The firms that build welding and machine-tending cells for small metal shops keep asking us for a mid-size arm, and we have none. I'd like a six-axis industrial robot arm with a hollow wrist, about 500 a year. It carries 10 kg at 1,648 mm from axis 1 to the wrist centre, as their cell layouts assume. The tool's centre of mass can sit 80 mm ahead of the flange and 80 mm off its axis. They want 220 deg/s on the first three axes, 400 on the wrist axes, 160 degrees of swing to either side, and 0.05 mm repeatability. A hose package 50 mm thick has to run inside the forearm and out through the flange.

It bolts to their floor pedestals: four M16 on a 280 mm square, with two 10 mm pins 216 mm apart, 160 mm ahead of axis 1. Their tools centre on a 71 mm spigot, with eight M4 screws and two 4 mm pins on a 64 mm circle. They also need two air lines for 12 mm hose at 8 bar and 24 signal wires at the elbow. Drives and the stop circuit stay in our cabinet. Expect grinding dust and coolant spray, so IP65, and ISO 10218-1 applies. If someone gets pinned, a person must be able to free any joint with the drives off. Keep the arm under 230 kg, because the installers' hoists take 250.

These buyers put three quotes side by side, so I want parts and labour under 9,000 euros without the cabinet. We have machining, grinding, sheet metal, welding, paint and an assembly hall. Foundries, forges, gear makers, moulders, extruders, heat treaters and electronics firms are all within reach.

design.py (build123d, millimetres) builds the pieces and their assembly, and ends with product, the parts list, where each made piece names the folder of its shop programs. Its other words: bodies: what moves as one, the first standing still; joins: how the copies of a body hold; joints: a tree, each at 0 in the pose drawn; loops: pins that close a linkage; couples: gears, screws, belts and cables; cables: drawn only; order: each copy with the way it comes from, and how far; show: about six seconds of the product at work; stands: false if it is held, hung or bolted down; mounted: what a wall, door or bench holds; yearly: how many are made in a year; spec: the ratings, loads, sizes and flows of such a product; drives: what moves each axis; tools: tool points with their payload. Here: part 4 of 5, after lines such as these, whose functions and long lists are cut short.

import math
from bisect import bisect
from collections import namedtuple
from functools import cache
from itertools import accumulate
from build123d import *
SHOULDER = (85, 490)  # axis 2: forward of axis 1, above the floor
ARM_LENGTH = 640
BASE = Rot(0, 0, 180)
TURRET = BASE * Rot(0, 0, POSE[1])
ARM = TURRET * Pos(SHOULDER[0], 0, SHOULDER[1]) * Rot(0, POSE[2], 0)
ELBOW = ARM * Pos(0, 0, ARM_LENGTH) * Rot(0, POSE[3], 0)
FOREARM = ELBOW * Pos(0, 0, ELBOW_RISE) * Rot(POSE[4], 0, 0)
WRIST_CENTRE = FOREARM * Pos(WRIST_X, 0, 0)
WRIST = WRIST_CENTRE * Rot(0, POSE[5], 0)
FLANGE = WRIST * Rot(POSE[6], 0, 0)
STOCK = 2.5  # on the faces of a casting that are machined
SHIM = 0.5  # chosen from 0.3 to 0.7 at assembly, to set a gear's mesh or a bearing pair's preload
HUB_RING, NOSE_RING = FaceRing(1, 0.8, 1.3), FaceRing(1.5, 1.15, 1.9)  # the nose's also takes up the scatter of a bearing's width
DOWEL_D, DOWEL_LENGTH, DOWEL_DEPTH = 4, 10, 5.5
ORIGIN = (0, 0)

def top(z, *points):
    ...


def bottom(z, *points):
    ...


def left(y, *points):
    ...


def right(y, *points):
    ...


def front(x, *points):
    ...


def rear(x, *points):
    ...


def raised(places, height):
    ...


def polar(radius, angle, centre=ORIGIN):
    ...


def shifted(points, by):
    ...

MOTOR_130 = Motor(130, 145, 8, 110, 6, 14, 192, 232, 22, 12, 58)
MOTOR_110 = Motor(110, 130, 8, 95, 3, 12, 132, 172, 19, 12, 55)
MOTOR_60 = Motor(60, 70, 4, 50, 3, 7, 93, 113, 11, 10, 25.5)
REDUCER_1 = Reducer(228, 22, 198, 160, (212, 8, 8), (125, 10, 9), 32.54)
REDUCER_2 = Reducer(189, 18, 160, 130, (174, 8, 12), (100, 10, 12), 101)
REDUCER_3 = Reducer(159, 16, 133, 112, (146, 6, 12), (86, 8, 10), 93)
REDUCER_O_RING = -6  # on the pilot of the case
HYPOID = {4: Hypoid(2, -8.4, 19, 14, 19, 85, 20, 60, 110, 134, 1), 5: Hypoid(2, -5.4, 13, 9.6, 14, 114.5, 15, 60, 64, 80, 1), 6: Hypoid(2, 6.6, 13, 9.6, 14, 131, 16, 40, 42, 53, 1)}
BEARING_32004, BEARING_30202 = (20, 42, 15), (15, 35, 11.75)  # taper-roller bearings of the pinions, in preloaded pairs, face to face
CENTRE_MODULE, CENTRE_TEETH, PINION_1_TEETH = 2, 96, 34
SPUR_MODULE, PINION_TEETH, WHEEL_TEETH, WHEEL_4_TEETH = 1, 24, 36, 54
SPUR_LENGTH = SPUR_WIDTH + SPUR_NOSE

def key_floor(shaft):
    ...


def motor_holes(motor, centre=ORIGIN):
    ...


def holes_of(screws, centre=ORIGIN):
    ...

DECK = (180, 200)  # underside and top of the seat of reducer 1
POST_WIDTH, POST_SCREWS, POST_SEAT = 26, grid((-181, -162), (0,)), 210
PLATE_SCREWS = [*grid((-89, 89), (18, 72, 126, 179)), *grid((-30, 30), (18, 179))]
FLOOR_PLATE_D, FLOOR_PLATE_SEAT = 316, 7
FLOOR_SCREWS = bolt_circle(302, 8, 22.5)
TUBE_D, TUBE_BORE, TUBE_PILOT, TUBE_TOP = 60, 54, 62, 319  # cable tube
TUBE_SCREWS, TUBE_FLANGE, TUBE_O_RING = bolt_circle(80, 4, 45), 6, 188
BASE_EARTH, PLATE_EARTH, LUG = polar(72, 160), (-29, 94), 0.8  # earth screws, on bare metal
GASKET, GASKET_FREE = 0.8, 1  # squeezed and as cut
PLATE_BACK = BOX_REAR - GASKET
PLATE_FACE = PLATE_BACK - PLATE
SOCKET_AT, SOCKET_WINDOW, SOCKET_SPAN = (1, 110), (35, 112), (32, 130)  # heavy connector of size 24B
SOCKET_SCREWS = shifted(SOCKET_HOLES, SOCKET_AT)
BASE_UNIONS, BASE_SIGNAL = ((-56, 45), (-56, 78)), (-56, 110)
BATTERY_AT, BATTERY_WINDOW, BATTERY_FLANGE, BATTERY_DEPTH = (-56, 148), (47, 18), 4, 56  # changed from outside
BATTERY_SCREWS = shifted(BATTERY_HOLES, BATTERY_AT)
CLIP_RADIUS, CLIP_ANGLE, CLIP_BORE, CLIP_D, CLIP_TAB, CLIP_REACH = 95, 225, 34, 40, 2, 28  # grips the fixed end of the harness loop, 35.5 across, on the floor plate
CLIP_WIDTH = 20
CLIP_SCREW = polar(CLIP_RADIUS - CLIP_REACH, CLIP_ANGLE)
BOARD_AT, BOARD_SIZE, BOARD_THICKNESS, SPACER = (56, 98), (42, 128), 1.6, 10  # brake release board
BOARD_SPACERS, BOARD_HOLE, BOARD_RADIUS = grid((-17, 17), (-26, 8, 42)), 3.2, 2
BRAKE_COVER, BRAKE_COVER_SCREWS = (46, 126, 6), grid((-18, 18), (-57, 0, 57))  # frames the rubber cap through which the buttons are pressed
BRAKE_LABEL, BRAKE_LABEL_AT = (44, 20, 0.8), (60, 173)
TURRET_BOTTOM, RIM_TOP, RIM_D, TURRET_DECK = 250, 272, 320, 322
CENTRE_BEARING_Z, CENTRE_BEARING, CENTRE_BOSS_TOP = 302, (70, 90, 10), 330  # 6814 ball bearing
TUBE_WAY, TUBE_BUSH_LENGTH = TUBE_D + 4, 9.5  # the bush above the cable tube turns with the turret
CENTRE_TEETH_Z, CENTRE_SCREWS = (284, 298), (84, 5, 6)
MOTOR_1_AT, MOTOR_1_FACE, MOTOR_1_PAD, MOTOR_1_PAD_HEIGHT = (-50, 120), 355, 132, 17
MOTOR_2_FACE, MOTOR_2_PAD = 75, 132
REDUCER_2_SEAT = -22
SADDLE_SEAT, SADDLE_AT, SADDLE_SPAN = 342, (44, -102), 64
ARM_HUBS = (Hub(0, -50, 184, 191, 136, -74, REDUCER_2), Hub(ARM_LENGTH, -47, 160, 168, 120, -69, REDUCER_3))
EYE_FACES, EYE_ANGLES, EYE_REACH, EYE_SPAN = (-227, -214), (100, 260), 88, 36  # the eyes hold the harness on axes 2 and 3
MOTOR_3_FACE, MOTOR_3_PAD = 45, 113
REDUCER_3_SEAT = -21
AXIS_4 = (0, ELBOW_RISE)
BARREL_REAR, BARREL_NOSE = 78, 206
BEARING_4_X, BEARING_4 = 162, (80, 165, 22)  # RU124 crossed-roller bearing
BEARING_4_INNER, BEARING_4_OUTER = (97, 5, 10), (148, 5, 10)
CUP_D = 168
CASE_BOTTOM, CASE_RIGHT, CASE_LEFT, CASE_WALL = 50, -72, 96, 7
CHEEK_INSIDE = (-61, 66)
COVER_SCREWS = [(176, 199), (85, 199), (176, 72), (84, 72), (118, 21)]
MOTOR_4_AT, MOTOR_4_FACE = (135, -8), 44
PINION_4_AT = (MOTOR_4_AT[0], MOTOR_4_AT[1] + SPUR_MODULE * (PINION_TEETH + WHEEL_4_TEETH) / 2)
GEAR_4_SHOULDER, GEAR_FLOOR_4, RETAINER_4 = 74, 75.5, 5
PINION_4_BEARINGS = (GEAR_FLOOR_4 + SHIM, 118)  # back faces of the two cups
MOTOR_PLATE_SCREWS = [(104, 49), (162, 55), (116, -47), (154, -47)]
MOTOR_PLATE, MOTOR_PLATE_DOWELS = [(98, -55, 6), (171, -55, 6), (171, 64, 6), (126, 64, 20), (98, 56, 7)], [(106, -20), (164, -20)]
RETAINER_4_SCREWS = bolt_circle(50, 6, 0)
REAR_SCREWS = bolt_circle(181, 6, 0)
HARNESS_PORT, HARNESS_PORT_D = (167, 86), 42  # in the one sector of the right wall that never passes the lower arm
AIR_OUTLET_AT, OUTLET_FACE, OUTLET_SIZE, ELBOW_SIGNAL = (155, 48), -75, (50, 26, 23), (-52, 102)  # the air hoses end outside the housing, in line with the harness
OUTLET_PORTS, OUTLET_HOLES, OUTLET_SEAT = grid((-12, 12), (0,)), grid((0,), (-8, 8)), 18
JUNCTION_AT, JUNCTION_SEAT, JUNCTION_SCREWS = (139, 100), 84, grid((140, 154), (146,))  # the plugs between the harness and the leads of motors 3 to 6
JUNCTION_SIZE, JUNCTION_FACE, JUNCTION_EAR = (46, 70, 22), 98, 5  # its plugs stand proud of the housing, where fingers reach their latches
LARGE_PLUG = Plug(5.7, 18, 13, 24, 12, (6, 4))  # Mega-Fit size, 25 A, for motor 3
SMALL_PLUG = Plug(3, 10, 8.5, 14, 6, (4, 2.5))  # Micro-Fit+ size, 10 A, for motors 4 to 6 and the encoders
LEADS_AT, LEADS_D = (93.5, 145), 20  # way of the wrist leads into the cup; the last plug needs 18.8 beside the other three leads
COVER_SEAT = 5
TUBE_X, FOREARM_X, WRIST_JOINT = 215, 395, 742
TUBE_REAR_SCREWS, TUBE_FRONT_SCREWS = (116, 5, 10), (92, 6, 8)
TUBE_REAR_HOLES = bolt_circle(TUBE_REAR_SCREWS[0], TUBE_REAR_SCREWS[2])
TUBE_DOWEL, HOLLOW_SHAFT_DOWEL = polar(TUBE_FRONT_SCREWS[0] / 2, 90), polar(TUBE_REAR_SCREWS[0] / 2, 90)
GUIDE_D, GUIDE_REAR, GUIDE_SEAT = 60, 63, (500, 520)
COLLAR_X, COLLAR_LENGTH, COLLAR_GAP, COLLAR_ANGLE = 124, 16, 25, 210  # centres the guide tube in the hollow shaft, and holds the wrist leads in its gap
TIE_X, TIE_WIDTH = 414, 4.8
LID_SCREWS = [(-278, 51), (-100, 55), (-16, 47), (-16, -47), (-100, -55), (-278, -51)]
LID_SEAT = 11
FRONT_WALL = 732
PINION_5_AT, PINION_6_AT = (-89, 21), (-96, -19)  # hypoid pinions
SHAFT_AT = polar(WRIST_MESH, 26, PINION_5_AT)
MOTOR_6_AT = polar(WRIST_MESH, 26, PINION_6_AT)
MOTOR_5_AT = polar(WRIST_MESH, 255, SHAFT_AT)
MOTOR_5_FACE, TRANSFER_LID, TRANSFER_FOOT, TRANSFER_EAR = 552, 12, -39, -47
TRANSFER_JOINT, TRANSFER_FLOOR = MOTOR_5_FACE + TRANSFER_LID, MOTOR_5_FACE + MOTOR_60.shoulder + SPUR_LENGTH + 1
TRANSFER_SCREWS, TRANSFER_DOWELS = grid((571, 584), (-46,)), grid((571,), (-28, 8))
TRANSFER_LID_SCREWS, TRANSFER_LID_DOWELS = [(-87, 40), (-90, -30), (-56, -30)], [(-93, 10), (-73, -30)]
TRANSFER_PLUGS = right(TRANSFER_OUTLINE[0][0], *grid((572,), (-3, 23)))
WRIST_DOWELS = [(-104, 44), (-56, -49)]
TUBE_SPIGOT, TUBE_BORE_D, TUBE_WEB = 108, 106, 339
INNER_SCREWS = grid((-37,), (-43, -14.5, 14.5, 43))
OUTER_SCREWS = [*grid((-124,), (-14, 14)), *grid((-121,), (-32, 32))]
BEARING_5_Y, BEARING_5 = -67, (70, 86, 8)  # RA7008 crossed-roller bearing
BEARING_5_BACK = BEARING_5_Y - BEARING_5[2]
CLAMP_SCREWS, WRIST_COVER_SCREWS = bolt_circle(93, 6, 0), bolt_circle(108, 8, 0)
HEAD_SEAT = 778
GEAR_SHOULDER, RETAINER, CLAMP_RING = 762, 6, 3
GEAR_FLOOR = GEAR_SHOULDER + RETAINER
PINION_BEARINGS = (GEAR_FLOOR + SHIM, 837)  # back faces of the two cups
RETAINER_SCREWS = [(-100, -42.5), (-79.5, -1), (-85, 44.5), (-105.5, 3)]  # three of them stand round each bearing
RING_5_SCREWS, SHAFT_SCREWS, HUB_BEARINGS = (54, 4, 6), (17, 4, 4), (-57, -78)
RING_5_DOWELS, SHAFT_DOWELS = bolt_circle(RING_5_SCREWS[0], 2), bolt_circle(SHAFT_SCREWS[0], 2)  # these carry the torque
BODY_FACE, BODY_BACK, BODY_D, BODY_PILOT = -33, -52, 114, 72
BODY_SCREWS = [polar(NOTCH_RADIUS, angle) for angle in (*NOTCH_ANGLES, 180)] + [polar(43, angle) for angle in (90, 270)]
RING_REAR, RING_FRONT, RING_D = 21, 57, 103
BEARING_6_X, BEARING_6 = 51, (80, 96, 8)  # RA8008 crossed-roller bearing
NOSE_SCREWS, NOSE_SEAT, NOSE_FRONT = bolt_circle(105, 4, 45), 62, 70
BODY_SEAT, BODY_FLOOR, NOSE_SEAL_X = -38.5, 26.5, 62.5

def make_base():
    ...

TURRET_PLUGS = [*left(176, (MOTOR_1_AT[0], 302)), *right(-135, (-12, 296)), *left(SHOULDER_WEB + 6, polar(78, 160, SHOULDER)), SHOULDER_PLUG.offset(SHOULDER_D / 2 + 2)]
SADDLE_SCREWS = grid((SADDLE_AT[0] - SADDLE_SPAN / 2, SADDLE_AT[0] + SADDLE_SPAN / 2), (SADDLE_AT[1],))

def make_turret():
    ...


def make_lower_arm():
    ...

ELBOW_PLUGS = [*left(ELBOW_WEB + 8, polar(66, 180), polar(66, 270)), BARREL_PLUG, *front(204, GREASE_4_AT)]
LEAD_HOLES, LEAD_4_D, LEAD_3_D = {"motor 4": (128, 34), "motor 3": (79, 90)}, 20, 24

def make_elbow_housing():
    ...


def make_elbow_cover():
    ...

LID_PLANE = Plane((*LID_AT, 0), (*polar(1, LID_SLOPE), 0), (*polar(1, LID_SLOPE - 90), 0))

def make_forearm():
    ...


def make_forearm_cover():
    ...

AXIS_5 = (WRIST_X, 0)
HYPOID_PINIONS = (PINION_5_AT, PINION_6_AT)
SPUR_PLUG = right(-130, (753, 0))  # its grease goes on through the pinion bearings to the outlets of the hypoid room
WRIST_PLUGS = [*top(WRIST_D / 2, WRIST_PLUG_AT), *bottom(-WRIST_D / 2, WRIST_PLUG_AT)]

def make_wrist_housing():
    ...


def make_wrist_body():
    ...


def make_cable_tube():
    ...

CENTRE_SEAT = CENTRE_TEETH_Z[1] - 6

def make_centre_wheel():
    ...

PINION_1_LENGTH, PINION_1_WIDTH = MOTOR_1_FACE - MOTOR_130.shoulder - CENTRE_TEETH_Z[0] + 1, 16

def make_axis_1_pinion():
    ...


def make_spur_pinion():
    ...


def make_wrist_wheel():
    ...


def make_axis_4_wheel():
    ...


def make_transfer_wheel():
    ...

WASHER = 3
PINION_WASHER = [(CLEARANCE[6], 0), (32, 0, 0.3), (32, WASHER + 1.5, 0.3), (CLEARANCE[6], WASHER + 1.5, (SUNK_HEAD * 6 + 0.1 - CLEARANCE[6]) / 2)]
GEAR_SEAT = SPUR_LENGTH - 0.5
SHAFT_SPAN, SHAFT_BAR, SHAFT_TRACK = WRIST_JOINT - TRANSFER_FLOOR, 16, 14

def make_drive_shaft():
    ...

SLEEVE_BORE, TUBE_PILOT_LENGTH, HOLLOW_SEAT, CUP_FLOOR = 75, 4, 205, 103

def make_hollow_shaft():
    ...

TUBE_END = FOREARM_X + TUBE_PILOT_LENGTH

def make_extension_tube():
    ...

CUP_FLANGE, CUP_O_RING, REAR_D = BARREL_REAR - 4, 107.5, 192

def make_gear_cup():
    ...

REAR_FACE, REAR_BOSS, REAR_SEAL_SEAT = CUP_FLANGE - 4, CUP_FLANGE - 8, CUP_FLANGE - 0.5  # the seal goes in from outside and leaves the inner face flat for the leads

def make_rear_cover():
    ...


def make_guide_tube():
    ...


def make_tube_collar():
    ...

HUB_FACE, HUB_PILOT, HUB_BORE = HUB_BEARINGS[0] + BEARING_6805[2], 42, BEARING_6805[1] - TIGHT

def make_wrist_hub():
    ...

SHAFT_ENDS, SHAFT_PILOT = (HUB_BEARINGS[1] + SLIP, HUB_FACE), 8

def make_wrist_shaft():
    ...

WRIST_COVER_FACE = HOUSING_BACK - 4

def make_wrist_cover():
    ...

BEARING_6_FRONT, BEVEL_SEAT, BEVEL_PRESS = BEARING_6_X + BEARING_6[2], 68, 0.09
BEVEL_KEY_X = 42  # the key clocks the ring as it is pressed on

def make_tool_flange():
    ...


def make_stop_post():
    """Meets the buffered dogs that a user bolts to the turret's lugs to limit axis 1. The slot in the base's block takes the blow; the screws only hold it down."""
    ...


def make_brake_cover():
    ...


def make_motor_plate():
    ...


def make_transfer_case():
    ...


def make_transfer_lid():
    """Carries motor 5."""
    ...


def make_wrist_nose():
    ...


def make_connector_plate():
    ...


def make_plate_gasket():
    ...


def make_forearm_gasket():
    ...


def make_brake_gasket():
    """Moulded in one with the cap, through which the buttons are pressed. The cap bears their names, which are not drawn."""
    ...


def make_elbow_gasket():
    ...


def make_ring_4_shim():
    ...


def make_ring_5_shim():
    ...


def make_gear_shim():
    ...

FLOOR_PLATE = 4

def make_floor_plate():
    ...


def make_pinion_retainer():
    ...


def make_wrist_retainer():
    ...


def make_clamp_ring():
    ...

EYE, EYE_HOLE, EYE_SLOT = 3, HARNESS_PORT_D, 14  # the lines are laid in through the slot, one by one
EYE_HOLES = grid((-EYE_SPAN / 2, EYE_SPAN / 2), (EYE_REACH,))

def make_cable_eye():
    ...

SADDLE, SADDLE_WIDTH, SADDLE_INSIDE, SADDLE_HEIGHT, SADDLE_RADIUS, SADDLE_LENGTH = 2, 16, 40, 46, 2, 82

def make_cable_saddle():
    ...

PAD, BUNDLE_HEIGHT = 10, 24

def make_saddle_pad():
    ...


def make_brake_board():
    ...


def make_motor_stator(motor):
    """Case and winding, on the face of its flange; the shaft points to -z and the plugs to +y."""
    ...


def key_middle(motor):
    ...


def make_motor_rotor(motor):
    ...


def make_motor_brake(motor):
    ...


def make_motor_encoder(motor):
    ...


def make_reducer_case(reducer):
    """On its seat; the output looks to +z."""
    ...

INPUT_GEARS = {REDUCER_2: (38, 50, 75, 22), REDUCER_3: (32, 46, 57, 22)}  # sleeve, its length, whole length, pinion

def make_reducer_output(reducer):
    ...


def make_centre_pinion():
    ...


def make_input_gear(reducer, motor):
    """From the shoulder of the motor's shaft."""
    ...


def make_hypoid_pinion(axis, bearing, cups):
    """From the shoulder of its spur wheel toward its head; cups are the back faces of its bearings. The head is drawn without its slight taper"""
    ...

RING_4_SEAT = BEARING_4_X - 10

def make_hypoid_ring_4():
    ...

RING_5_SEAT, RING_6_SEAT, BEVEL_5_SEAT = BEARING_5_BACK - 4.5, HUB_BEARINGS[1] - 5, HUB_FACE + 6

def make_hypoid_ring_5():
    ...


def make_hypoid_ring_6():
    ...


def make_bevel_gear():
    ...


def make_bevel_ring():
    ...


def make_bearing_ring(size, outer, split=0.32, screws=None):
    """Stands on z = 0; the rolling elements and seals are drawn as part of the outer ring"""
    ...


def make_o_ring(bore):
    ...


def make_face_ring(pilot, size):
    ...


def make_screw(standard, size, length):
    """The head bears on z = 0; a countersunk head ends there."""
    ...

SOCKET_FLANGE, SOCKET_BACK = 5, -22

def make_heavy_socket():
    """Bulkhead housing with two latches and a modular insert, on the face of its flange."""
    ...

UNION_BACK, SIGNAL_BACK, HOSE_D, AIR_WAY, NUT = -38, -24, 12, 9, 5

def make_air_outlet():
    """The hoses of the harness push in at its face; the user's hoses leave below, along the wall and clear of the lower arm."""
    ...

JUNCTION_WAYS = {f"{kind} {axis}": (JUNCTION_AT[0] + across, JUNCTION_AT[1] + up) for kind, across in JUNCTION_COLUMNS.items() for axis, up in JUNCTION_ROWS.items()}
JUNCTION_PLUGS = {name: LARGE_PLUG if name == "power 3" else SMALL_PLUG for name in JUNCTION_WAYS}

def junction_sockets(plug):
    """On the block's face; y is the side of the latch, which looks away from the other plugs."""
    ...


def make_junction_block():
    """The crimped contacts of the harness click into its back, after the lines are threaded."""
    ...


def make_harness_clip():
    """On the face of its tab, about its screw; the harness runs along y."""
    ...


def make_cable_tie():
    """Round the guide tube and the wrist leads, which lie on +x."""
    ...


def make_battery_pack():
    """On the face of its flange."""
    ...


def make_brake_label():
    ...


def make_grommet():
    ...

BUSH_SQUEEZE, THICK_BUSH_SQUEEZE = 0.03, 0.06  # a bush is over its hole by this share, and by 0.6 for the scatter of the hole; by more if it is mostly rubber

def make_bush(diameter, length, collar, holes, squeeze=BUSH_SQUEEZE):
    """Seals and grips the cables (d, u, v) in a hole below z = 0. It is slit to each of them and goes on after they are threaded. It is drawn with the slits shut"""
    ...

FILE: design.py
# ================================================================ the way of the harness
UP, DOWN, AHEAD, BEHIND, LEFT, RIGHT = (0, 0, 1), (0, 0, -1), (1, 0, 0), (-1, 0, 0), (0, 1, 0), (0, -1, 0)


def way(link, *direction):
    return list(Vector(direction).transform(Plane(link).reverse_transform, is_direction=True))


def spot(link, *point):
    return list((link * Pos(*point)).position)


LINKS = {"base": BASE, "turret": TURRET, "arm": ARM, "elbow": ELBOW, "forearm": FOREARM}
# diameter, and place in the bundle
STRANDS = {"air 1": (12, 8, -6.5), "air 2": (12, 8, 6), "signal": (8, 0, 12.5), "power 3": (9, -1.5, -1.5), "encoder 3": (5, 0.5, -13), "power 4": (7, -5.5, -10.5), "encoder 4": (5, -11.5, -8),
           "power 5": (7, -10, -1.5), "encoder 5": (5, -2, 6), "power 6": (7, -8.5, 6), "encoder 6": (5, -14, 3.5)}
EARTH_STRAND = (4, -7.5, 12)  # as far as the lower arm
SOCKET_REAR, UNION_REAR = PLATE_FACE - SOCKET_BACK, PLATE_FACE - UNION_BACK
# diameter and place of each cable in the bushes of the elbow
MOTOR_3_LEADS, MOTOR_4_LEADS, WRIST_LEADS = ((9, 4, 0), (5, -5, 0)), ((7, -3.5, 0), (5, 4.5, 0)), ((7, 3.6, 0), (5, 0, -5), (7, -3.6, 0), (5, 0, 5))
PORT_LEADS = [strand for name, strand in STRANDS.items() if not name.startswith("air")]


def run(name, *stations):
    return [(name, Vector(spot(LINKS[name], *point)), Vector(way(LINKS[name], *direction)).normalized()) for point, direction in stations]


def beside(bundle, offset):
    """One cable of a bundle, which lies so far from its middle at the last station."""
    ahead, out = bundle[-1][2], []
    for name, point, direction in bundle[::-1]:
        offset -= (ahead + direction) * (offset.dot(direction) / (1 + ahead.dot(direction)))
        ahead = direction
        out.insert(0, (name, point + offset, direction))
    return out


# In the clip the sixteen lines lie close packed, and squeeze its rubber lining: outward and upward of its middle.
CLIP_PLACES = {"power 1": (-1.8, 12.7), "encoder 1": (6.2, 13.5), "power 2": (-10.4, 7.5), "encoder 2": (-14.8, 0.8), "air 1": (9.8, -6.5), "air 2": (10.4, 5.6), "signal": (1.7, 0.6), "earth": (-11, -2.4),
               "power 3": (-1, -7.4), "encoder 3": (-2.1, -15.2), "power 4": (3.7, -13.8), "encoder 4": (-6.9, -13.7), "power 5": (-9, -8.1), "encoder 5": (-3.4, 4.7), "power 6": (-5.6, -0.8), "encoder 6": (-14.4, -5.3)}
# From the clip on the floor plate the whole harness runs free, three quarters round the base and up the cable tube: 0.8 m in which it takes the turn of axis 1.
BASE_LOOP = run("base", *(((*polar(CLIP_RADIUS, angle), FLOOR_PLATE_SEAT + rise), (*polar(1, angle + 90), 0)) for angle, rise in ((300, 30), (15, 32))),
                ((-11, 120, 36), (-1, -0.1, 0.1)), ((-69, 77, 54), (-0.4, -1, 0.5)), ((-49, 9, 96), (1, -0.7, 0.7)), ((0, 0, 176), UP))
# From the bush on the turret it is greased and sheathed in a braided sleeve, through the lower arm to the elbow.
BUNDLE = [
    *run("turret", ((3, -6, CENTRE_BOSS_TOP), UP), ((11, -16, 363), (0.5, -0.7, 1)), ((31, -47, 380), (0.55, -1, 0.05)), ((*SADDLE_AT, SADDLE_SEAT + BUNDLE_HEIGHT), (0, -1, -0.2)),
         ((10, -190, 328), (-0.8, -1, 0)), ((-25, -272, 378), (0, -0.8, 1)), ((32, -312, 465), (1, 0.2, 0.6))),
    *run("arm", ((0, -240, 0), LEFT), ((0, -222, 0), LEFT), ((-12, -149, 59), (-0.2, 0.2, 1)), ((-55, -165, 330), UP), ((-12, -139, 584), (0.2, -0.2, 1)), ((0, -210, ARM_LENGTH), RIGHT), ((0, -226, ARM_LENGTH), RIGHT)),
    *run("elbow", ((47, -294, 18), (1, -0.3, 0.4)), ((139, -245, 52), (0.5, 1, 0.2)), ((163, -150, 62), (0.12, 1, 0.18)), *(((HARNESS_PORT[0], y, HARNESS_PORT[1]), LEFT) for y in (CASE_RIGHT - 4, CASE_RIGHT + CASE_WALL))),
]


def strand(across, up):
    return beside(BUNDLE, (ELBOW * Pos(across, 0, up)).position - ELBOW.position)


def from_base(name, start, stations):
    """From the connector plate, through the clip and round the loop, to stations that begin in the turret's bush."""
    (out, up), along = CLIP_PLACES[name], CLIP_ANGLE + 90
    in_clip = [((*polar(end * CLIP_WIDTH / 2, along, polar(CLIP_RADIUS + out, CLIP_ANGLE)), FLOOR_PLATE_SEAT + CLIP_D / 2 + up), (*polar(1, along), 0)) for end in (-1, 1)]
    return run("base", (start, AHEAD), *in_clip) + beside(BASE_LOOP, Vector(stations[0][1].X, stations[0][1].Y, 0)) + stations


def pin(name):
    kind, axis = name.split()
    return SOCKET_REAR, SOCKET_AT[0] + (8 if kind == "power" else -8), SOCKET_AT[1] + 15 * (int(axis) - 3.5)


def turret_lead(x, y, *stations):
    """Rises beside the bundle, and leaves the niche on the motors' side."""
    return run("turret", ((x, y, CENTRE_BOSS_TOP), UP), *stations)


def to_junction(name):
    """From the harness port, round the front of the tower of pinion 4, to the back of the junction block."""
    (x, z), power, tier = JUNCTION_WAYS[name], name.startswith("power"), int(name[-1]) - 4.5
    rounding, height = ((183, 24), (172, 53)) if power else ((171, 26), (157, 58)), 105 + 9 * tier
    passing, slope = ((-0.8, 1, (z - height) / 60), (z - height) / 20) if power else ((-1.2, 1, 0), (z - height) / 10)
    return run("elbow", ((*rounding[0], 100 + 6.5 * tier), (0, 1, 0.1)), ((*rounding[1], height), passing), ((x, JUNCTION_FACE - JUNCTION_SIZE[2], z), (-0.8, 1, slope)))


def from_junction(name, *stations, rise=0):
    (x, z), plug = JUNCTION_WAYS[name], JUNCTION_PLUGS[name]
    return run("elbow", ((x, JUNCTION_FACE + plug.length - plug.nose, z), (-1, 1, rise)), *stations)


# The four wrist leads are bonded side by side into a band, which lies in the gear cup as a clock spring: 690 long, it can unwind to 1.55 turns and wind up to 2.67.
SPIRAL_RADII, SPIRAL_START, SPIRAL_TURNS = (70, (GUIDE_D + SLEEVE_BORE) / 4), 306, 2.11
BAND = {"encoder 5": 98.5, "power 5": 92.5, "power 6": 85.5, "encoder 6": 79.5}


def wrist_lead(name, lead, before, after):
    """Through the side of the gear cup, round the spiral, in a quarter circle on the guide tube into the collar's gap, and along the tube."""
    (outer, inner), sweep, bend = SPIRAL_RADII, 360 * SPIRAL_TURNS, COLLAR_X - 1.5 - BAND[name]
    wound = lambda share, centre: ((BAND[name], *polar(outer + (inner - outer) * share, SPIRAL_START - sweep * share, centre)), (0, *polar(1, SPIRAL_START - sweep * share - 93)))
    turned_by = lambda angle: SPIRAL_START - sweep - math.degrees(bend * math.sin(math.radians(angle)) / inner)
    on_tube = lambda angle: ((BAND[name] + bend * (1 - math.cos(math.radians(angle))), *polar(inner, turned_by(angle))), (math.sin(math.radians(angle)), *polar(math.cos(math.radians(angle)), turned_by(angle) - 90)))
    in_bush = [((LEADS_AT[0] + lead[1], y, LEADS_AT[1] - lead[2]), RIGHT) for y in (66, 46)]
    return [*from_junction(name, *before, *in_bush, *(wound(k / 9, AXIS_4) for k in range(1, 5))),
            *run("forearm", *(wound(k / 9, ORIGIN) for k in range(5, 9)), *map(on_tube, (0, 45, 90)), ((TIE_X + TIE_WIDTH, *polar(inner, turned_by(90))), AHEAD), *after)]


def to_motor_3(lead):
    y, z = LEAD_HOLES["motor 3"]
    return [((x, y + lead[1], z), BEHIND) for x in (BARREL_REAR + CASE_WALL, BARREL_REAR - 5)]


def to_motor_4(lead):
    x, z = LEAD_HOLES["motor 4"]
    return [((x + lead[1], y, z), RIGHT) for y in (78, 60)]


def air_hose(k):
    u, v = shifted(OUTLET_PORTS, AIR_OUTLET_AT)[k]
    return from_base(f"air {k + 1}", (UNION_REAR, *BASE_UNIONS[k]), strand(*STRANDS[f"air {k + 1}"][1:])[:-3] + run("elbow", ((u - 2, -150, v + 8), (0.12, 1, -0.05)), ((u, OUTLET_FACE - OUTLET_SIZE[2], v), LEFT)))

MOTOR_LEADS = {
    "power 3": from_junction("power 3", ((124, 114, 90), (-1, -0.5, 0.3)), ((109, 98, 92), (-0.5, -1, -0.2)), *to_motor_3(MOTOR_3_LEADS[0]),
                             ((52, 92, 89), (-1, 1, -0.1)), ((44, 116, 82), (0.1, 1, -0.5)), ((62, 156, 30), (0.2, 0.2, -1)), ((61, 156, -40), (-0.2, 0, -1)), ((14, 146, -84), (-1, -0.3, -0.1)), rise=0.5),
    "encoder 3": from_junction("encoder 3", ((114, 110, 59), (-0.3, -0.6, -1)), ((112, 87, 52), (0, -1, 0.5)), *to_motor_3(MOTOR_3_LEADS[1]),
                               ((45, 84, 94), (-1, 1, 0.3)), ((37, 122, 94), (0.1, 1, -0.3)), ((60, 182, 24), (0, 0.5, -1)), ((46, 196, -38), (-0.5, 0, -0.85)), ((11, 195, -64), BEHIND), rise=-0.5),
    "power 4": from_junction("power 4", ((141, 121, 90), (-0.5, 1, -1)), ((131, 124, 65), (-0.3, -0.6, -1)), *to_motor_4(MOTOR_4_LEADS[0]), ((129, 29, 9), (0.2, -0.6, -1))),
    "encoder 4": from_junction("encoder 4", ((116, 129, 84), (-0.1, 0.4, -1)), ((122, 113, 55), (0.3, -1, -0.3)), *to_motor_4(MOTOR_4_LEADS[1]), ((137, 34, 2), (0.3, 0.1, -1)), ((138, 29, -51), (-0.1, -0.3, -1))),
    "power 5": wrist_lead("power 5", WRIST_LEADS[0], [((125, 111, 118), (-1, -0.5, 0.4)), ((102, 82, 141), (-0.7, -1, 0.7))], [((464, -54, -43), (0.9, -1, -0.1)), ((494, -100, -30), (0.4, -0.5, 1)), ((500, -104.5, -6), UP)]),
    "encoder 5": wrist_lead("encoder 5", WRIST_LEADS[1], [((107, 114, 125), (-0.8, 0, 1)), ((98, 96, 145), (-0.1, -1, 0.6))], [((446, -40, -40), (0.4, -1, -0.4)), ((445, -86, -32), (0.1, -1, 0.4)), ((449, -103.5, -4), UP)]),
    "power 6": wrist_lead("power 6", WRIST_LEADS[2], [((130, 113, 131), (-1, -0.2, 0.3)), ((104, 94, 140), (-1, -0.8, 0.2))], [((490, -52, -46), (1, -0.3, 0)), ((581, -65, -42), (1, 0, 0.1)), ((649, -87, -52), (1, -0.7, 0)), ((680, -104, -17), UP)]),
    "encoder 6": wrist_lead("encoder 6", WRIST_LEADS[3], [((110, 110, 129), (-1, -0.3, 0.2)), ((99, 97, 133), (-0.1, -1, 0.2))], [((490, -44, -48), (1, -0.4, 0)), ((580, -60, -50), (1, -0.2, 0)), ((627, -103.5, -15), (0.2, 0, 1))]),
}
TURRET_LEADS = {
    "power 1": (10, turret_lead(-1, 19.5, ((18, 62, 394), (0.35, 0.9, 0.25)), ((30, 130, 400), LEFT), ((30, 180, 399), (-0.1, 1, 0)), ((-9, 224, 413), (-1, 0.1, 0.4)), ((-50, 222, 473), UP))),
    "encoder 1": (6, turret_lead(-11, 19, ((10, 48, 398), (0.55, 0.7, 0.4)), ((22, 120, 412), LEFT), ((21, 165, 411), (-0.1, 1, 0.1)), ((-9, 195, 451), (-0.1, 0, 1)), ((-10, 189, 537), (-0.1, 0, 1)), ((-39, 187, 565), BEHIND))),
    "power 2": (10, turret_lead(10, 17, ((28, 56, 386), (0.4, 0.85, 0.3)), ((85, 193, 388), (0.3, 1, 0)))),
    "encoder 2": (6, turret_lead(18.5, 12.5, ((34, 50, 396), (0.3, 0.8, 0.5)), ((48, 130, 414), LEFT), ((44, 255, 418), (0, 1, 0.1)), ((74, 285, 424), AHEAD))),
}
TUBE_MOUTH = TURRET * top(CENTRE_BOSS_TOP)[0].location


def tube_leads():
    """Diameter and place of each cable in the bush above the cable tube."""
    rising = [*((d, stations[0]) for d, stations in TURRET_LEADS.values()), *((d, strand(*place)[0]) for d, *place in (*STRANDS.values(), EARTH_STRAND))]
    return [(d, *list((TUBE_MOUTH.inverse() * Pos(point)).position)[:2]) for d, (_, point, _) in rising]


# ================================================================ where the pieces sit
TURNED_OVER = Rot(180, 0, 0)


def on(link, *groups):
    return [link * place.location for places in groups for place in places]


def at(link, places):
    return on(link, places)[0]


def mesh(wheel, wheel_teeth, pinion, pinion_teeth, wheel_angle=0):
    """The angle at which a pinion's teeth stand in the gaps of its wheel."""
    line = math.degrees(math.atan2(pinion[1] - wheel[1], pinion[0] - wheel[0]))
    return line + 180 + 180 / pinion_teeth + (line - wheel_angle) * wheel_teeth / pinion_teeth


# shoulders on which the gears of the shaft ends sit; z points to the end of the shaft, x to its key
PINION_1_SEAT = at(TURRET, top(MOTOR_1_FACE - MOTOR_130.shoulder, MOTOR_1_AT)) * Rot(0, 0, mesh(ORIGIN, CENTRE_TEETH, MOTOR_1_AT, PINION_1_TEETH)) * TURNED_OVER
INPUT_2_SEAT = at(TURRET, right(MOTOR_2_FACE - MOTOR_130.shoulder, SHOULDER))
INPUT_3_SEAT = at(ELBOW, right(MOTOR_3_FACE - MOTOR_110.shoulder))
GEAR_SEATS = {
    "rotor 4": at(ELBOW, top(MOTOR_4_FACE + MOTOR_60.shoulder, MOTOR_4_AT)) * Rot(0, 0, mesh(PINION_4_AT, WHEEL_4_TEETH, MOTOR_4_AT, PINION_TEETH)),
    "rotor 5": at(FOREARM, front(MOTOR_5_FACE + MOTOR_60.shoulder, MOTOR_5_AT)) * Rot(0, 0, mesh(SHAFT_AT, WHEEL_TEETH, MOTOR_5_AT, PINION_TEETH, SHAFT_ANGLE := mesh(PINION_5_AT, WHEEL_TEETH, SHAFT_AT, PINION_TEETH))),
    "rotor 6": at(FOREARM, front(FRONT_WALL + MOTOR_60.shoulder, MOTOR_6_AT)) * Rot(0, 0, mesh(PINION_6_AT, WHEEL_TEETH, MOTOR_6_AT, PINION_TEETH)),
    "drive shaft": at(FOREARM, front(WRIST_JOINT, SHAFT_AT)) * Rot(0, 0, SHAFT_ANGLE),
    "pinion 4": at(ELBOW, bottom(GEAR_4_SHOULDER, PINION_4_AT)),
    "pinion 5": at(FOREARM, rear(GEAR_SHOULDER, PINION_5_AT)),
    "pinion 6": at(FOREARM, rear(GEAR_SHOULDER, PINION_6_AT)),
}
GEAR_SEATS["transfer wheel"] = GEAR_SEATS["drive shaft"] * Pos(0, 0, -SHAFT_SPAN) * TURNED_OVER
SEAT_BODIES = {name: "drive shaft" if name == "transfer wheel" else name for name in GEAR_SEATS}
MOTORS = {
    1: (MOTOR_130, "turret", at(TURRET, top(MOTOR_1_FACE, MOTOR_1_AT)), PINION_1_SEAT),
    2: (MOTOR_130, "turret", at(TURRET, left(MOTOR_2_FACE, SHOULDER)), INPUT_2_SEAT),
    3: (MOTOR_110, "elbow", at(ELBOW, left(MOTOR_3_FACE)), INPUT_3_SEAT),
    4: (MOTOR_60, "elbow", at(ELBOW, bottom(MOTOR_4_FACE, MOTOR_4_AT)) * Rot(0, 0, 180), GEAR_SEATS["rotor 4"]),
    5: (MOTOR_60, "forearm", at(FOREARM, rear(MOTOR_5_FACE, MOTOR_5_AT)) * Rot(0, 0, 90), GEAR_SEATS["rotor 5"]),
    6: (MOTOR_60, "forearm", at(FOREARM, rear(FRONT_WALL, MOTOR_6_AT)) * Rot(0, 0, 90), GEAR_SEATS["rotor 6"]),
}
STATORS = {axis: place for axis, (_, _, place, _) in MOTORS.items()}
ROTORS = {axis: seat * Pos(0, 0, -motor.shoulder) * TURNED_OVER for axis, (motor, _, _, seat) in MOTORS.items()}
ON_AXIS_4, IN_FOREARM, ON_AXIS_5, IN_WRIST, IN_FLANGE = at(ELBOW, front(0, AXIS_4)), at(FOREARM, front(0)), at(WRIST_CENTRE, left(0)), at(WRIST, left(0)), at(FLANGE, front(0))
PINION_PLACES, RING_PLACES = {axis: GEAR_SEATS[f"pinion {axis}"] * TURNED_OVER for axis in HYPOID}, {4: IN_FOREARM, 5: IN_WRIST, 6: IN_WRIST}
REDUCER_1_AT, REDUCER_2_AT, REDUCER_3_AT = at(TURRET, bottom(TURRET_BOTTOM)), at(TURRET, right(REDUCER_2_SEAT, SHOULDER)), at(ELBOW, right(REDUCER_3_SEAT))
EYES = [at(ARM, right(face, (0, hub.z))) * Rot(0, 0, angle - 90) for hub, face, angle in zip(ARM_HUBS, EYE_FACES, EYE_ANGLES)]
LID, SQUEEZE = FOREARM * LID_PLANE.location, (GASKET_FREE - GASKET) / 2
BOARD_BACK = PLATE_BACK + SPACER + BOARD_THICKNESS

# bearings: size, body of the inner and of the outer ring, place
BEARINGS = {
    "6814": [("centre gear", "turret", at(TURRET, top(CENTRE_BEARING_Z)))],
    "32004": [("pinion 4", "elbow", at(ELBOW, side(z, PINION_4_AT))) for side, z in zip((top, bottom), PINION_4_BEARINGS)],
    "30202": [(body, "forearm", at(FOREARM, side(x, centre))) for body, centre in zip(("pinion 5", "pinion 6"), HYPOID_PINIONS) for side, x in zip((front, rear), PINION_BEARINGS)],
    "6901": [("drive shaft", "forearm", at(FOREARM, side(x, SHAFT_AT))) for side, x in ((rear, WRIST_JOINT), (front, TRANSFER_FLOOR))],
    "6805": [("bevel shaft", "wrist", IN_WRIST * Pos(0, 0, y)) for y in HUB_BEARINGS],
}


def bearing_places(size):
    return [place for _, _, place in BEARINGS[size]]


def flange_screws(axis):
    motor, body, place, _ = MOTORS[axis]
    return body, on(place, top(motor.flange, *motor_holes(motor)))


def case_screws(reducer, place):
    return on(place, top(reducer.thickness, *holes_of(reducer.case_screws)))


def shaft_key(axis):
    motor = MOTORS[axis][0]
    return f"rotor {axis}", [ROTORS[axis] * Pos(key_floor(motor.shaft), 0, key_middle(motor))]


def dowels(link, places):
    return on(link, raised(places, -DOWEL_LENGTH / 2))


# Small parts: piece, body, places. Cap screws are grade 12.9. Every screw but the earth screws goes in with anaerobic locking compound, which also seals the holes
# that are tapped through. Liquid sealant goes on the motors' flanges, on the flat joints of the gear rooms, and on those of the dry rooms that have no gasket: the floor plate,
# both faces of the gear cup's flange and both ends of the extension tube. Neither is a piece or a join here
FITTINGS = {
    "reducer 1 case": ("Screw M8x35", "turret", case_screws(REDUCER_1, REDUCER_1_AT)),
    "reducer 2 case": ("Screw M8x35", "turret", case_screws(REDUCER_2, REDUCER_2_AT)),
    "reducer 3 case": ("Screw M6x30", "elbow", case_screws(REDUCER_3, REDUCER_3_AT)),
    "reducer 1 output": ("Screw M10x35", "base", on(BASE, bottom(DECK[0], *holes_of(REDUCER_1.output_screws)))),
    "reducer 2 output": ("Screw M10x35", "arm", on(ARM, right(ARM_HUBS[0].seat, *holes_of(REDUCER_2.output_screws)))),
    "reducer 3 output": ("Screw M8x30", "arm", on(ARM, right(ARM_HUBS[1].seat, *holes_of(REDUCER_3.output_screws, (0, ARM_LENGTH))))),
    "centre wheel": ("Screw M5x16", "centre gear", on(TURRET, top(CENTRE_SEAT, *holes_of(CENTRE_SCREWS)))),
    "cable tube": ("Screw M5x16", "base", on(BASE, bottom(DECK[0] - TUBE_FLANGE, *TUBE_SCREWS))),
    "floor plate": ("Sunk screw M5x12", "base", on(BASE, bottom(FLOOR_PLATE_SEAT - FLOOR_PLATE, *FLOOR_SCREWS))),
    "stop post": ("Screw M8x25", "base", on(BASE, top(POST_SEAT, *POST_SCREWS))),
    "connector plate": ("Button screw M5x16", "base", on(BASE, rear(PLATE_FACE, *PLATE_SCREWS))),
    "socket": ("Screw M4x10", "base", on(BASE, rear(PLATE_FACE - SOCKET_FLANGE, *SOCKET_SCREWS))),
    "battery": ("Screw M4x10", "base", on(BASE, rear(PLATE_FACE - BATTERY_FLANGE, *BATTERY_SCREWS))),
    "base earth lug": ("Earth lug", "base", [at(BASE, bottom(DECK[0], BASE_EARTH)) * Rot(0, 0, 180)]),
    "base earth": ("Screw M5x10", "base", on(BASE, bottom(DECK[0] - LUG, BASE_EARTH))),
    "plate earth lug": ("Earth lug", "base", [at(BASE, front(PLATE_BACK, PLATE_EARTH)) * Rot(0, 0, -90)]),
    "plate earth": ("Screw M5x6", "base", on(BASE, front(PLATE_BACK + LUG, PLATE_EARTH))),
    "arm earth lug": ("Earth lug", "arm", on(ARM, right(ARM_HUBS[0].seat))),
    "arm earth": ("Screw M5x10", "arm", on(ARM, right(ARM_HUBS[0].seat - LUG))),
    "harness clip": ("Screw M5x6", "base", on(BASE, top(FLOOR_PLATE_SEAT + CLIP_TAB, CLIP_SCREW))),
    "spacers": ("Spacer", "base", on(BASE, front(PLATE_BACK, *shifted(BOARD_SPACERS, BOARD_AT)))),
    "board": ("Screw M3x6", "base", on(BASE, front(BOARD_BACK, *shifted(BOARD_SPACERS, BOARD_AT)))),
    "brake cover": ("Screw M3x12", "base", on(BASE, rear(PLATE_FACE - GASKET - BRAKE_COVER[2], *shifted(BRAKE_COVER_SCREWS, BOARD_AT)))),
    "base unions": ("Air union", "base", on(BASE, rear(PLATE_FACE, *BASE_UNIONS))),
    "base signal socket": ("Signal socket", "base", on(BASE, rear(PLATE_FACE, BASE_SIGNAL))),
    "union nuts": ("Union nut", "base", on(BASE, front(PLATE_BACK, *BASE_UNIONS))),
    "socket nut": ("Socket nut", "base", on(BASE, front(PLATE_BACK, BASE_SIGNAL))),
    "air outlet": ("Screw M4x25", "elbow", on(ELBOW, right(OUTLET_FACE - OUTLET_SEAT, *shifted(OUTLET_HOLES, AIR_OUTLET_AT)))),
    "junction block": ("Screw M4x12", "elbow", on(ELBOW, left(JUNCTION_SEAT + JUNCTION_EAR, *JUNCTION_SCREWS))),
    "junction plugs": ("Junction plug", "elbow", on(ELBOW, junction_sockets(SMALL_PLUG))),
    "junction power plug": ("Junction power plug", "elbow", on(ELBOW, junction_sockets(LARGE_PLUG))),
    "elbow signal socket": ("Signal socket", "elbow", on(ELBOW, rear(BARREL_REAR, ELBOW_SIGNAL))),
    **{f"motor {axis}": ("Screw M8x25" if axis < 4 else "Screw M4x12" if axis == 4 else "Screw M4x16", *flange_screws(axis)) for axis in MOTORS},
    "rotor 1 key": ("Key 6x6x32", *shaft_key(1)),
    "rotor 2 key": ("Key 6x6x32", *shaft_key(2)),
    "rotor 3 key": ("Key 6x6x32", *shaft_key(3)),
    "rotor 1 washer": ("Pinion washer", "rotor 1", [PINION_1_SEAT * Pos(0, 0, PINION_1_LENGTH)]),
    "rotor 1 end": ("Sunk screw M6x30", "rotor 1", [PINION_1_SEAT * Pos(0, 0, PINION_1_LENGTH + PINION_WASHER[2][1])]),
    "rotor 2 end": ("Screw M6x40", "rotor 2", [INPUT_2_SEAT * Pos(0, 0, INPUT_GEARS[REDUCER_2][2])]),
    "rotor 3 end": ("Screw M6x25", "rotor 3", [INPUT_3_SEAT * Pos(0, 0, INPUT_GEARS[REDUCER_3][2])]),
    **{f"{name} key": ("Key 4x4x12", SEAT_BODIES[name], [seat * Pos(key_floor(MOTOR_60.shaft), 0, GEAR_SEAT / 2)]) for name, seat in GEAR_SEATS.items()},
    **{f"{name} washer": ("End washer", SEAT_BODIES[name], [seat * Pos(0, 0, SPUR_LENGTH)]) for name, seat in GEAR_SEATS.items()},
    **{f"{name} end": ("Sunk screw M4x12", SEAT_BODIES[name], [seat * Pos(0, 0, SPUR_LENGTH + WASHER)]) for name, seat in GEAR_SEATS.items()},
    "cable saddle": ("Screw M5x10", "turret", on(TURRET, top(SADDLE_SEAT + SADDLE, *SADDLE_SCREWS))),
    "cable eyes": ("Screw M5x16", "arm", [place for eye in EYES for place in on(eye, top(EYE, *EYE_HOLES))]),
    "turret plugs": ("Taper grease plug", "turret", on(TURRET, TURRET_PLUGS)),
    "axis 3 plugs": ("Taper grease plug", "elbow", on(ELBOW, ELBOW_PLUGS[:2])),
    "axis 4 plugs": ("Grease plug", "elbow", on(ELBOW, ELBOW_PLUGS[2:])),
    "wrist plugs": ("Grease plug", "forearm", on(FOREARM, WRIST_PLUGS, SPUR_PLUG, right(WRIST_COVER_FACE - 2, AXIS_5))),
    "transfer plugs": ("Grease plug", "forearm", on(FOREARM, TRANSFER_PLUGS)),
    "bearing 4": ("Screw M5x25", "elbow", on(ON_AXIS_4, bottom(BEARING_4_X + 5.5, *holes_of(BEARING_4_OUTER)))),
    "ring gear 4": ("Screw M5x45", "forearm", on(IN_FOREARM, bottom(RING_4_SEAT, *holes_of(BEARING_4_INNER)))),
    "rear cover": ("Button screw M5x20", "elbow", on(ON_AXIS_4, bottom(REAR_FACE, *REAR_SCREWS))),
    "pinion retainer": ("Sunk screw M4x16", "elbow", on(ELBOW, bottom(GEAR_FLOOR_4 - RETAINER_4, *shifted(RETAINER_4_SCREWS, PINION_4_AT)))),
    "motor plate": ("Screw M5x16", "elbow", on(ELBOW, bottom(MOTOR_4_FACE, *MOTOR_PLATE_SCREWS))),
    "motor plate dowels": ("Dowel", "elbow", dowels(ELBOW, bottom(CASE_BOTTOM, *MOTOR_PLATE_DOWELS))),
    "elbow cover": ("Screw M4x12", "elbow", on(ELBOW, left(CASE_LEFT + GASKET + COVER_SEAT, *COVER_SCREWS))),
    "hollow shaft": ("Screw M5x20", "forearm", on(IN_FOREARM, bottom(HOLLOW_SEAT, *TUBE_REAR_HOLES))),
    "hollow shaft dowel": ("Dowel", "forearm", dowels(FOREARM, rear(TUBE_X, HOLLOW_SHAFT_DOWEL))),
    "extension tube": ("Screw M6x70", "forearm", on(IN_FOREARM, bottom(TUBE_WEB, *holes_of(TUBE_FRONT_SCREWS)))),
    "extension tube dowel": ("Dowel", "forearm", dowels(FOREARM, rear(TUBE_END, TUBE_DOWEL))),
    "transfer case": ("Screw M5x16", "forearm", on(FOREARM, right(TRANSFER_EAR, *TRANSFER_SCREWS))),
    "transfer case dowels": ("Dowel", "forearm", dowels(FOREARM, right(TRANSFER_FOOT, *TRANSFER_DOWELS))),
    "transfer lid": ("Screw M4x20", "forearm", on(FOREARM, rear(MOTOR_5_FACE, *TRANSFER_LID_SCREWS))),
    "transfer lid dowels": ("Dowel", "forearm", dowels(FOREARM, front(TRANSFER_JOINT, *TRANSFER_LID_DOWELS))),
    "forearm cover": ("Screw M4x20", "forearm", on(LID, top(GASKET + LID_SEAT, *LID_SCREWS))),
    "wrist housing": ("Screw M5x45", "forearm", on(FOREARM, front(HEAD_SEAT, *INNER_SCREWS, *OUTER_SCREWS))),
    "wrist housing dowels": ("Dowel", "forearm", dowels(FOREARM, front(WRIST_JOINT, *WRIST_DOWELS))),
    "wrist retainer": ("Sunk screw M5x16", "forearm", on(FOREARM, rear(GEAR_FLOOR - RETAINER, *RETAINER_SCREWS))),
    "clamp ring": ("Sunk screw M3x8", "forearm", on(ON_AXIS_5, bottom(BEARING_5_BACK - CLAMP_RING, *CLAMP_SCREWS))),
    "wrist cover": ("Sunk screw M3x10", "forearm", on(ON_AXIS_5, bottom(WRIST_COVER_FACE, *WRIST_COVER_SCREWS))),
    "ring gear 5": ("Sunk screw M4x12", "wrist", on(IN_WRIST, bottom(RING_5_SEAT, *holes_of(RING_5_SCREWS)))),
    "ring gear 6": ("Screw M4x12", "bevel shaft", on(IN_WRIST, bottom(RING_6_SEAT, *holes_of(SHAFT_SCREWS)))),
    "bevel gear": ("Screw M4x12", "bevel shaft", on(IN_WRIST, top(BEVEL_5_SEAT, *holes_of(SHAFT_SCREWS)))),
    "pinion 4 mesh": ("Shim 36x42", "elbow", on(ELBOW, bottom(PINION_4_BEARINGS[1] + SHIM, PINION_4_AT))),
    "pinion 4 preload": ("Shim 36x42", "elbow", on(ELBOW, bottom(PINION_4_BEARINGS[0], PINION_4_AT))),
    "wrist pinions mesh": ("Shim 30x35", "forearm", on(FOREARM, rear(PINION_BEARINGS[1] + SHIM, *HYPOID_PINIONS))),
    "wrist pinions preload": ("Shim 30x35", "forearm", on(FOREARM, rear(PINION_BEARINGS[0], *HYPOID_PINIONS))),
    "ring gear 5 dowels": ("Dowel", "wrist", dowels(IN_WRIST, bottom(BEARING_5_BACK, *RING_5_DOWELS))),
    "ring gear 6 dowels": ("Dowel", "bevel shaft", dowels(IN_WRIST, bottom(SHAFT_ENDS[0], *SHAFT_DOWELS))),
    "bevel gear dowels": ("Dowel", "bevel shaft", dowels(IN_WRIST, top(SHAFT_ENDS[1], *SHAFT_DOWELS))),
    "bevel ring key": ("Key 4x4x12", "flange", [IN_FLANGE * Pos(key_floor(BEVEL_SEAT), 0, BEVEL_KEY_X)]),
    "wrist body": ("Screw M4x20", "wrist", on(IN_WRIST, top(BODY_SEAT, *BODY_SCREWS))),
    "wrist nose": ("Screw M3x12", "wrist", on(WRIST, front(NOSE_SEAT, *NOSE_SCREWS))),
}


def places_of(piece):
    return [place for name, _, places in FITTINGS.values() if name == piece for place in places]


def screws(piece):
    """Each place, with the screw that is named like "Sunk screw M4x12"."""
    kind, size = piece.rsplit(" M", 1)
    screw = make_screw(SCREW_STANDARDS[kind], *map(int, size.split("x")))
    return [(place, screw) for place in places_of(piece)]


SCREW_STANDARDS = {"Screw": "ISO4762", "Button screw": "ISO7380", "Sunk screw": "ISO10642"}
PINION_CUPS, PINION_4_CUPS = [x - GEAR_SHOULDER for x in PINION_BEARINGS], [z - GEAR_4_SHOULDER for z in PINION_4_BEARINGS]

if __name__ == "__main__":
    assembly = Compound(children=[
        BASE * make_base(),  # Base-1
        BASE * Pos(0, 0, FLOOR_PLATE_SEAT - FLOOR_PLATE) * make_floor_plate(),  # Floor plate-1
        BASE * make_cable_tube(),  # Cable tube-1
        BASE * Pos(0, 0, TUBE_O_RING) * make_o_ring(TUBE_PILOT),  # Tube O ring-1
        TUBE_MOUTH * make_bush(TUBE_WAY, TUBE_BUSH_LENGTH, 2, tube_leads()),  # Tube bush-1
        at(BASE, top(FLOOR_PLATE_SEAT, CLIP_SCREW)) * Rot(0, 0, CLIP_ANGLE) * make_harness_clip(),  # Harness clip-1
        BASE * make_stop_post(),  # Stop post-1
        at(BASE, front(PLATE_FACE)) * make_connector_plate(),  # Connector plate-1
        at(BASE, front(PLATE_BACK - SQUEEZE)) * make_plate_gasket(),  # Plate gasket-1
        at(BASE, rear(PLATE_FACE, SOCKET_AT)) * make_heavy_socket(),  # Robot cable socket-1
        at(BASE, rear(PLATE_FACE, BATTERY_AT)) * make_battery_pack(),  # Battery pack-1
        at(BASE, rear(BOARD_BACK, BOARD_AT)) * make_brake_board(),  # Brake board-1
        at(BASE, rear(PLATE_FACE + SQUEEZE, BOARD_AT)) * make_brake_gasket(),  # Brake gasket-1
        at(BASE, rear(PLATE_FACE - GASKET, BOARD_AT)) * make_brake_cover(),  # Brake cover-1
        at(BASE, rear(PLATE_FACE, BRAKE_LABEL_AT)) * make_brake_label(),  # Brake label-1
        TURRET * make_turret(),  # Turret-1
        REDUCER_1_AT * make_reducer_case(REDUCER_1),  # Reducer 1 case-1
        REDUCER_1_AT * Pos(0, 0, REDUCER_O_RING) * make_o_ring(REDUCER_1.body),  # Reducer 1 O ring-1
        REDUCER_1_AT * make_reducer_output(REDUCER_1),  # Reducer 1 output-1
        TURRET * make_centre_pinion(),  # Reducer 1 centre pinion-1
        TURRET * make_centre_wheel(),  # Centre wheel-1
        PINION_1_SEAT * make_axis_1_pinion(),  # Axis 1 pinion-1
        at(TURRET, top(SADDLE_SEAT, SADDLE_AT)) * make_cable_saddle(),  # Cable saddle-1
        at(TURRET, right(SADDLE_AT[1] + PAD / 2, (SADDLE_AT[0], SADDLE_SEAT))) * make_saddle_pad(),  # Saddle pad-1
        REDUCER_2_AT * make_reducer_case(REDUCER_2),  # Reducer 2 case-1
        REDUCER_2_AT * Pos(0, 0, REDUCER_O_RING) * make_o_ring(REDUCER_2.body),  # Reducer 2 O ring-1
        at(ARM, right(REDUCER_2_SEAT)) * make_reducer_output(REDUCER_2),  # Reducer 2 output-1
        INPUT_2_SEAT * make_input_gear(REDUCER_2, MOTOR_130),  # Reducer 2 input gear-1
        ARM * make_lower_arm(),  # Lower arm-1
        *[eye * piece for piece in [make_cable_eye()] for eye in EYES],  # Cable eye
        *[eye * piece for piece in [make_grommet()] for eye in EYES],  # Eye grommet
        ELBOW * make_elbow_housing(),  # Elbow housing-1
        REDUCER_3_AT * make_reducer_case(REDUCER_3),  # Reducer 3 case-1
        REDUCER_3_AT * Pos(0, 0, REDUCER_O_RING) * make_o_ring(REDUCER_3.body),  # Reducer 3 O ring-1
        at(ARM, right(REDUCER_3_SEAT, (0, ARM_LENGTH))) * make_reducer_output(REDUCER_3),  # Reducer 3 output-1
        INPUT_3_SEAT * make_input_gear(REDUCER_3, MOTOR_110),  # Reducer 3 input gear-1

        at(ELBOW, right(CASE_LEFT + GASKET + SQUEEZE)) * make_elbow_gasket(),  # Elbow gasket-1
        ELBOW * Pos(0, CASE_LEFT + GASKET, 0) * make_elbow_cover(),  # Elbow cover-1
        at(ELBOW, right(CASE_RIGHT, HARNESS_PORT)) * make_bush(HARNESS_PORT_D, CASE_WALL, 3, PORT_LEADS),  # Port bush-1
        at(ELBOW, rear(BARREL_REAR - STOCK, LEAD_HOLES["motor 3"])) * make_bush(LEAD_3_D, STOCK + CASE_WALL, 2, MOTOR_3_LEADS, THICK_BUSH_SQUEEZE),  # Motor 3 bush-1
        at(ELBOW, left(CHEEK_INSIDE[1] + CASE_WALL, LEAD_HOLES["motor 4"])) * make_bush(LEAD_4_D, CASE_WALL, 0, MOTOR_4_LEADS),  # Motor 4 bush-1
        at(ELBOW, left(69, LEADS_AT)) * make_bush(LEADS_D, 18, 0, WRIST_LEADS),  # Wrist lead bush-1
        at(ELBOW, right(OUTLET_FACE, AIR_OUTLET_AT)) * make_air_outlet(),  # Air outlet-1
        ELBOW * make_junction_block(),  # Junction block-1
        ELBOW * make_motor_plate(),  # Motor plate-1
        GEAR_SEATS["pinion 4"] * make_axis_4_wheel(),  # Axis 4 wheel-1
        PINION_PLACES[4] * make_hypoid_pinion(4, BEARING_32004, PINION_4_CUPS),  # Hypoid pinion 4-1
        at(ELBOW, top(GEAR_FLOOR_4 - RETAINER_4, PINION_4_AT)) * make_pinion_retainer(),  # Pinion retainer-1
        IN_FOREARM * make_hypoid_ring_4(),  # Hypoid ring 4-1
        IN_FOREARM * Pos(0, 0, BEARING_4_X - SHIM) * make_ring_4_shim(),  # Ring 4 shim-1
        ON_AXIS_4 * Pos(0, 0, BEARING_4_X) * make_bearing_ring(BEARING_4, True, 0.4, BEARING_4_OUTER),  # Axis 4 bearing outer-1
        IN_FOREARM * Pos(0, 0, BEARING_4_X) * make_bearing_ring(BEARING_4, False, 0.4, BEARING_4_INNER),  # Axis 4 bearing inner-1
        ON_AXIS_4 * make_gear_cup(),  # Gear cup-1
        ON_AXIS_4 * Pos(0, 0, CUP_O_RING) * make_o_ring(CUP_D),  # Cup O ring-1
        ON_AXIS_4 * make_rear_cover(),  # Rear cover-1
        IN_FOREARM * make_hollow_shaft(),  # Hollow shaft-1
        IN_FOREARM * make_extension_tube(),  # Extension tube-1
        IN_FOREARM * Pos(0, 0, GUIDE_REAR) * make_guide_tube(),  # Guide tube-1
        IN_FOREARM * Pos(0, 0, COLLAR_X) * Rot(0, 0, COLLAR_ANGLE) * make_tube_collar(),  # Tube collar-1
        IN_FOREARM * Pos(0, 0, TIE_X) * Rot(0, 0, COLLAR_ANGLE) * make_cable_tie(),  # Cable tie-1
        FOREARM * make_forearm(),  # Forearm-1
        LID * Pos(0, 0, GASKET) * make_forearm_cover(),  # Forearm cover-1
        LID * Pos(0, 0, -SQUEEZE) * make_forearm_gasket(),  # Forearm gasket-1
        FOREARM * make_transfer_case(),  # Transfer case-1
        FOREARM * make_transfer_lid(),  # Transfer lid-1
        GEAR_SEATS["transfer wheel"] * make_transfer_wheel(),  # Transfer wheel-1
        GEAR_SEATS["drive shaft"] * TURNED_OVER * make_drive_shaft(),  # Drive shaft-1
        *[GEAR_SEATS[body] * piece for piece in [make_spur_pinion()] for body in ("rotor 4", "rotor 5", "rotor 6", "drive shaft")],  # Spur pinion
        *[GEAR_SEATS[body] * piece for piece in [make_wrist_wheel()] for body in ("pinion 5", "pinion 6")],  # Wrist wheel
        FOREARM * make_wrist_housing(),  # Wrist housing-1
        PINION_PLACES[5] * make_hypoid_pinion(5, BEARING_30202, PINION_CUPS),  # Hypoid pinion 5-1
        PINION_PLACES[6] * make_hypoid_pinion(6, BEARING_30202, PINION_CUPS),  # Hypoid pinion 6-1
        IN_FOREARM * Pos(0, 0, GEAR_FLOOR - RETAINER) * make_wrist_retainer(),  # Wrist retainer-1
        ON_AXIS_5 * Pos(0, 0, BEARING_5_BACK) * make_bearing_ring(BEARING_5, True),  # Axis 5 bearing outer-1
        IN_WRIST * Pos(0, 0, BEARING_5_BACK) * make_bearing_ring(BEARING_5, False),  # Axis 5 bearing inner-1
        ON_AXIS_5 * Pos(0, 0, BEARING_5_BACK - CLAMP_RING) * make_clamp_ring(),  # Clamp ring-1
        ON_AXIS_5 * make_wrist_cover(),  # Wrist cover-1
        IN_WRIST * make_wrist_hub(),  # Wrist hub-1
        IN_WRIST * make_hypoid_ring_5(),  # Hypoid ring 5-1
        IN_WRIST * Pos(0, 0, BEARING_5_BACK - SHIM) * make_ring_5_shim(),  # Ring 5 shim-1
        *[IN_WRIST * Pos(0, 0, y) * piece for piece in [make_gear_shim()] for y in (HUB_BEARINGS[1] - SHIM, HUB_FACE)],  # Gear shim
        IN_WRIST * make_wrist_shaft(),  # Wrist shaft-1
        IN_WRIST * make_hypoid_ring_6(),  # Hypoid ring 6-1
        IN_WRIST * make_bevel_gear(),  # Bevel gear-1
        WRIST * make_wrist_body(),  # Wrist body-1
        WRIST * make_wrist_nose(),  # Wrist nose-1
        IN_WRIST * Pos(0, 0, BODY_BACK + HUB_RING.gland / 2) * make_face_ring(BODY_PILOT, HUB_RING),  # Hub O ring-1
        at(WRIST, front(RING_FRONT + NOSE_RING.gland / 2)) * make_face_ring(BEARING_6[1], NOSE_RING),  # Nose O ring-1
        at(WRIST, front(BEARING_6_X)) * make_bearing_ring(BEARING_6, True),  # Axis 6 bearing outer-1
        IN_FLANGE * Pos(0, 0, BEARING_6_X) * make_bearing_ring(BEARING_6, False),  # Axis 6 bearing inner-1
        IN_FLANGE * make_bevel_ring(),  # Bevel ring-1
        IN_FLANGE * make_tool_flange(),  # Tool flange-1
        *[STATORS[axis] * piece for piece in [make_motor_stator(MOTOR_130)] for axis in (1, 2)],  # Stator 130
        *[ROTORS[axis] * piece for piece in [make_motor_rotor(MOTOR_130)] for axis in (1, 2)],  # Rotor 130
        *[STATORS[axis] * piece for piece in [make_motor_brake(MOTOR_130)] for axis in (1, 2)],  # Brake 130
        *[STATORS[axis] * piece for piece in [make_motor_encoder(MOTOR_130)] for axis in (1, 2)],  # Encoder 130
        STATORS[3] * make_motor_stator(MOTOR_110),  # Stator 110-1
        ROTORS[3] * make_motor_rotor(MOTOR_110),  # Rotor 110-1
        STATORS[3] * make_motor_brake(MOTOR_110),  # Brake 110-1
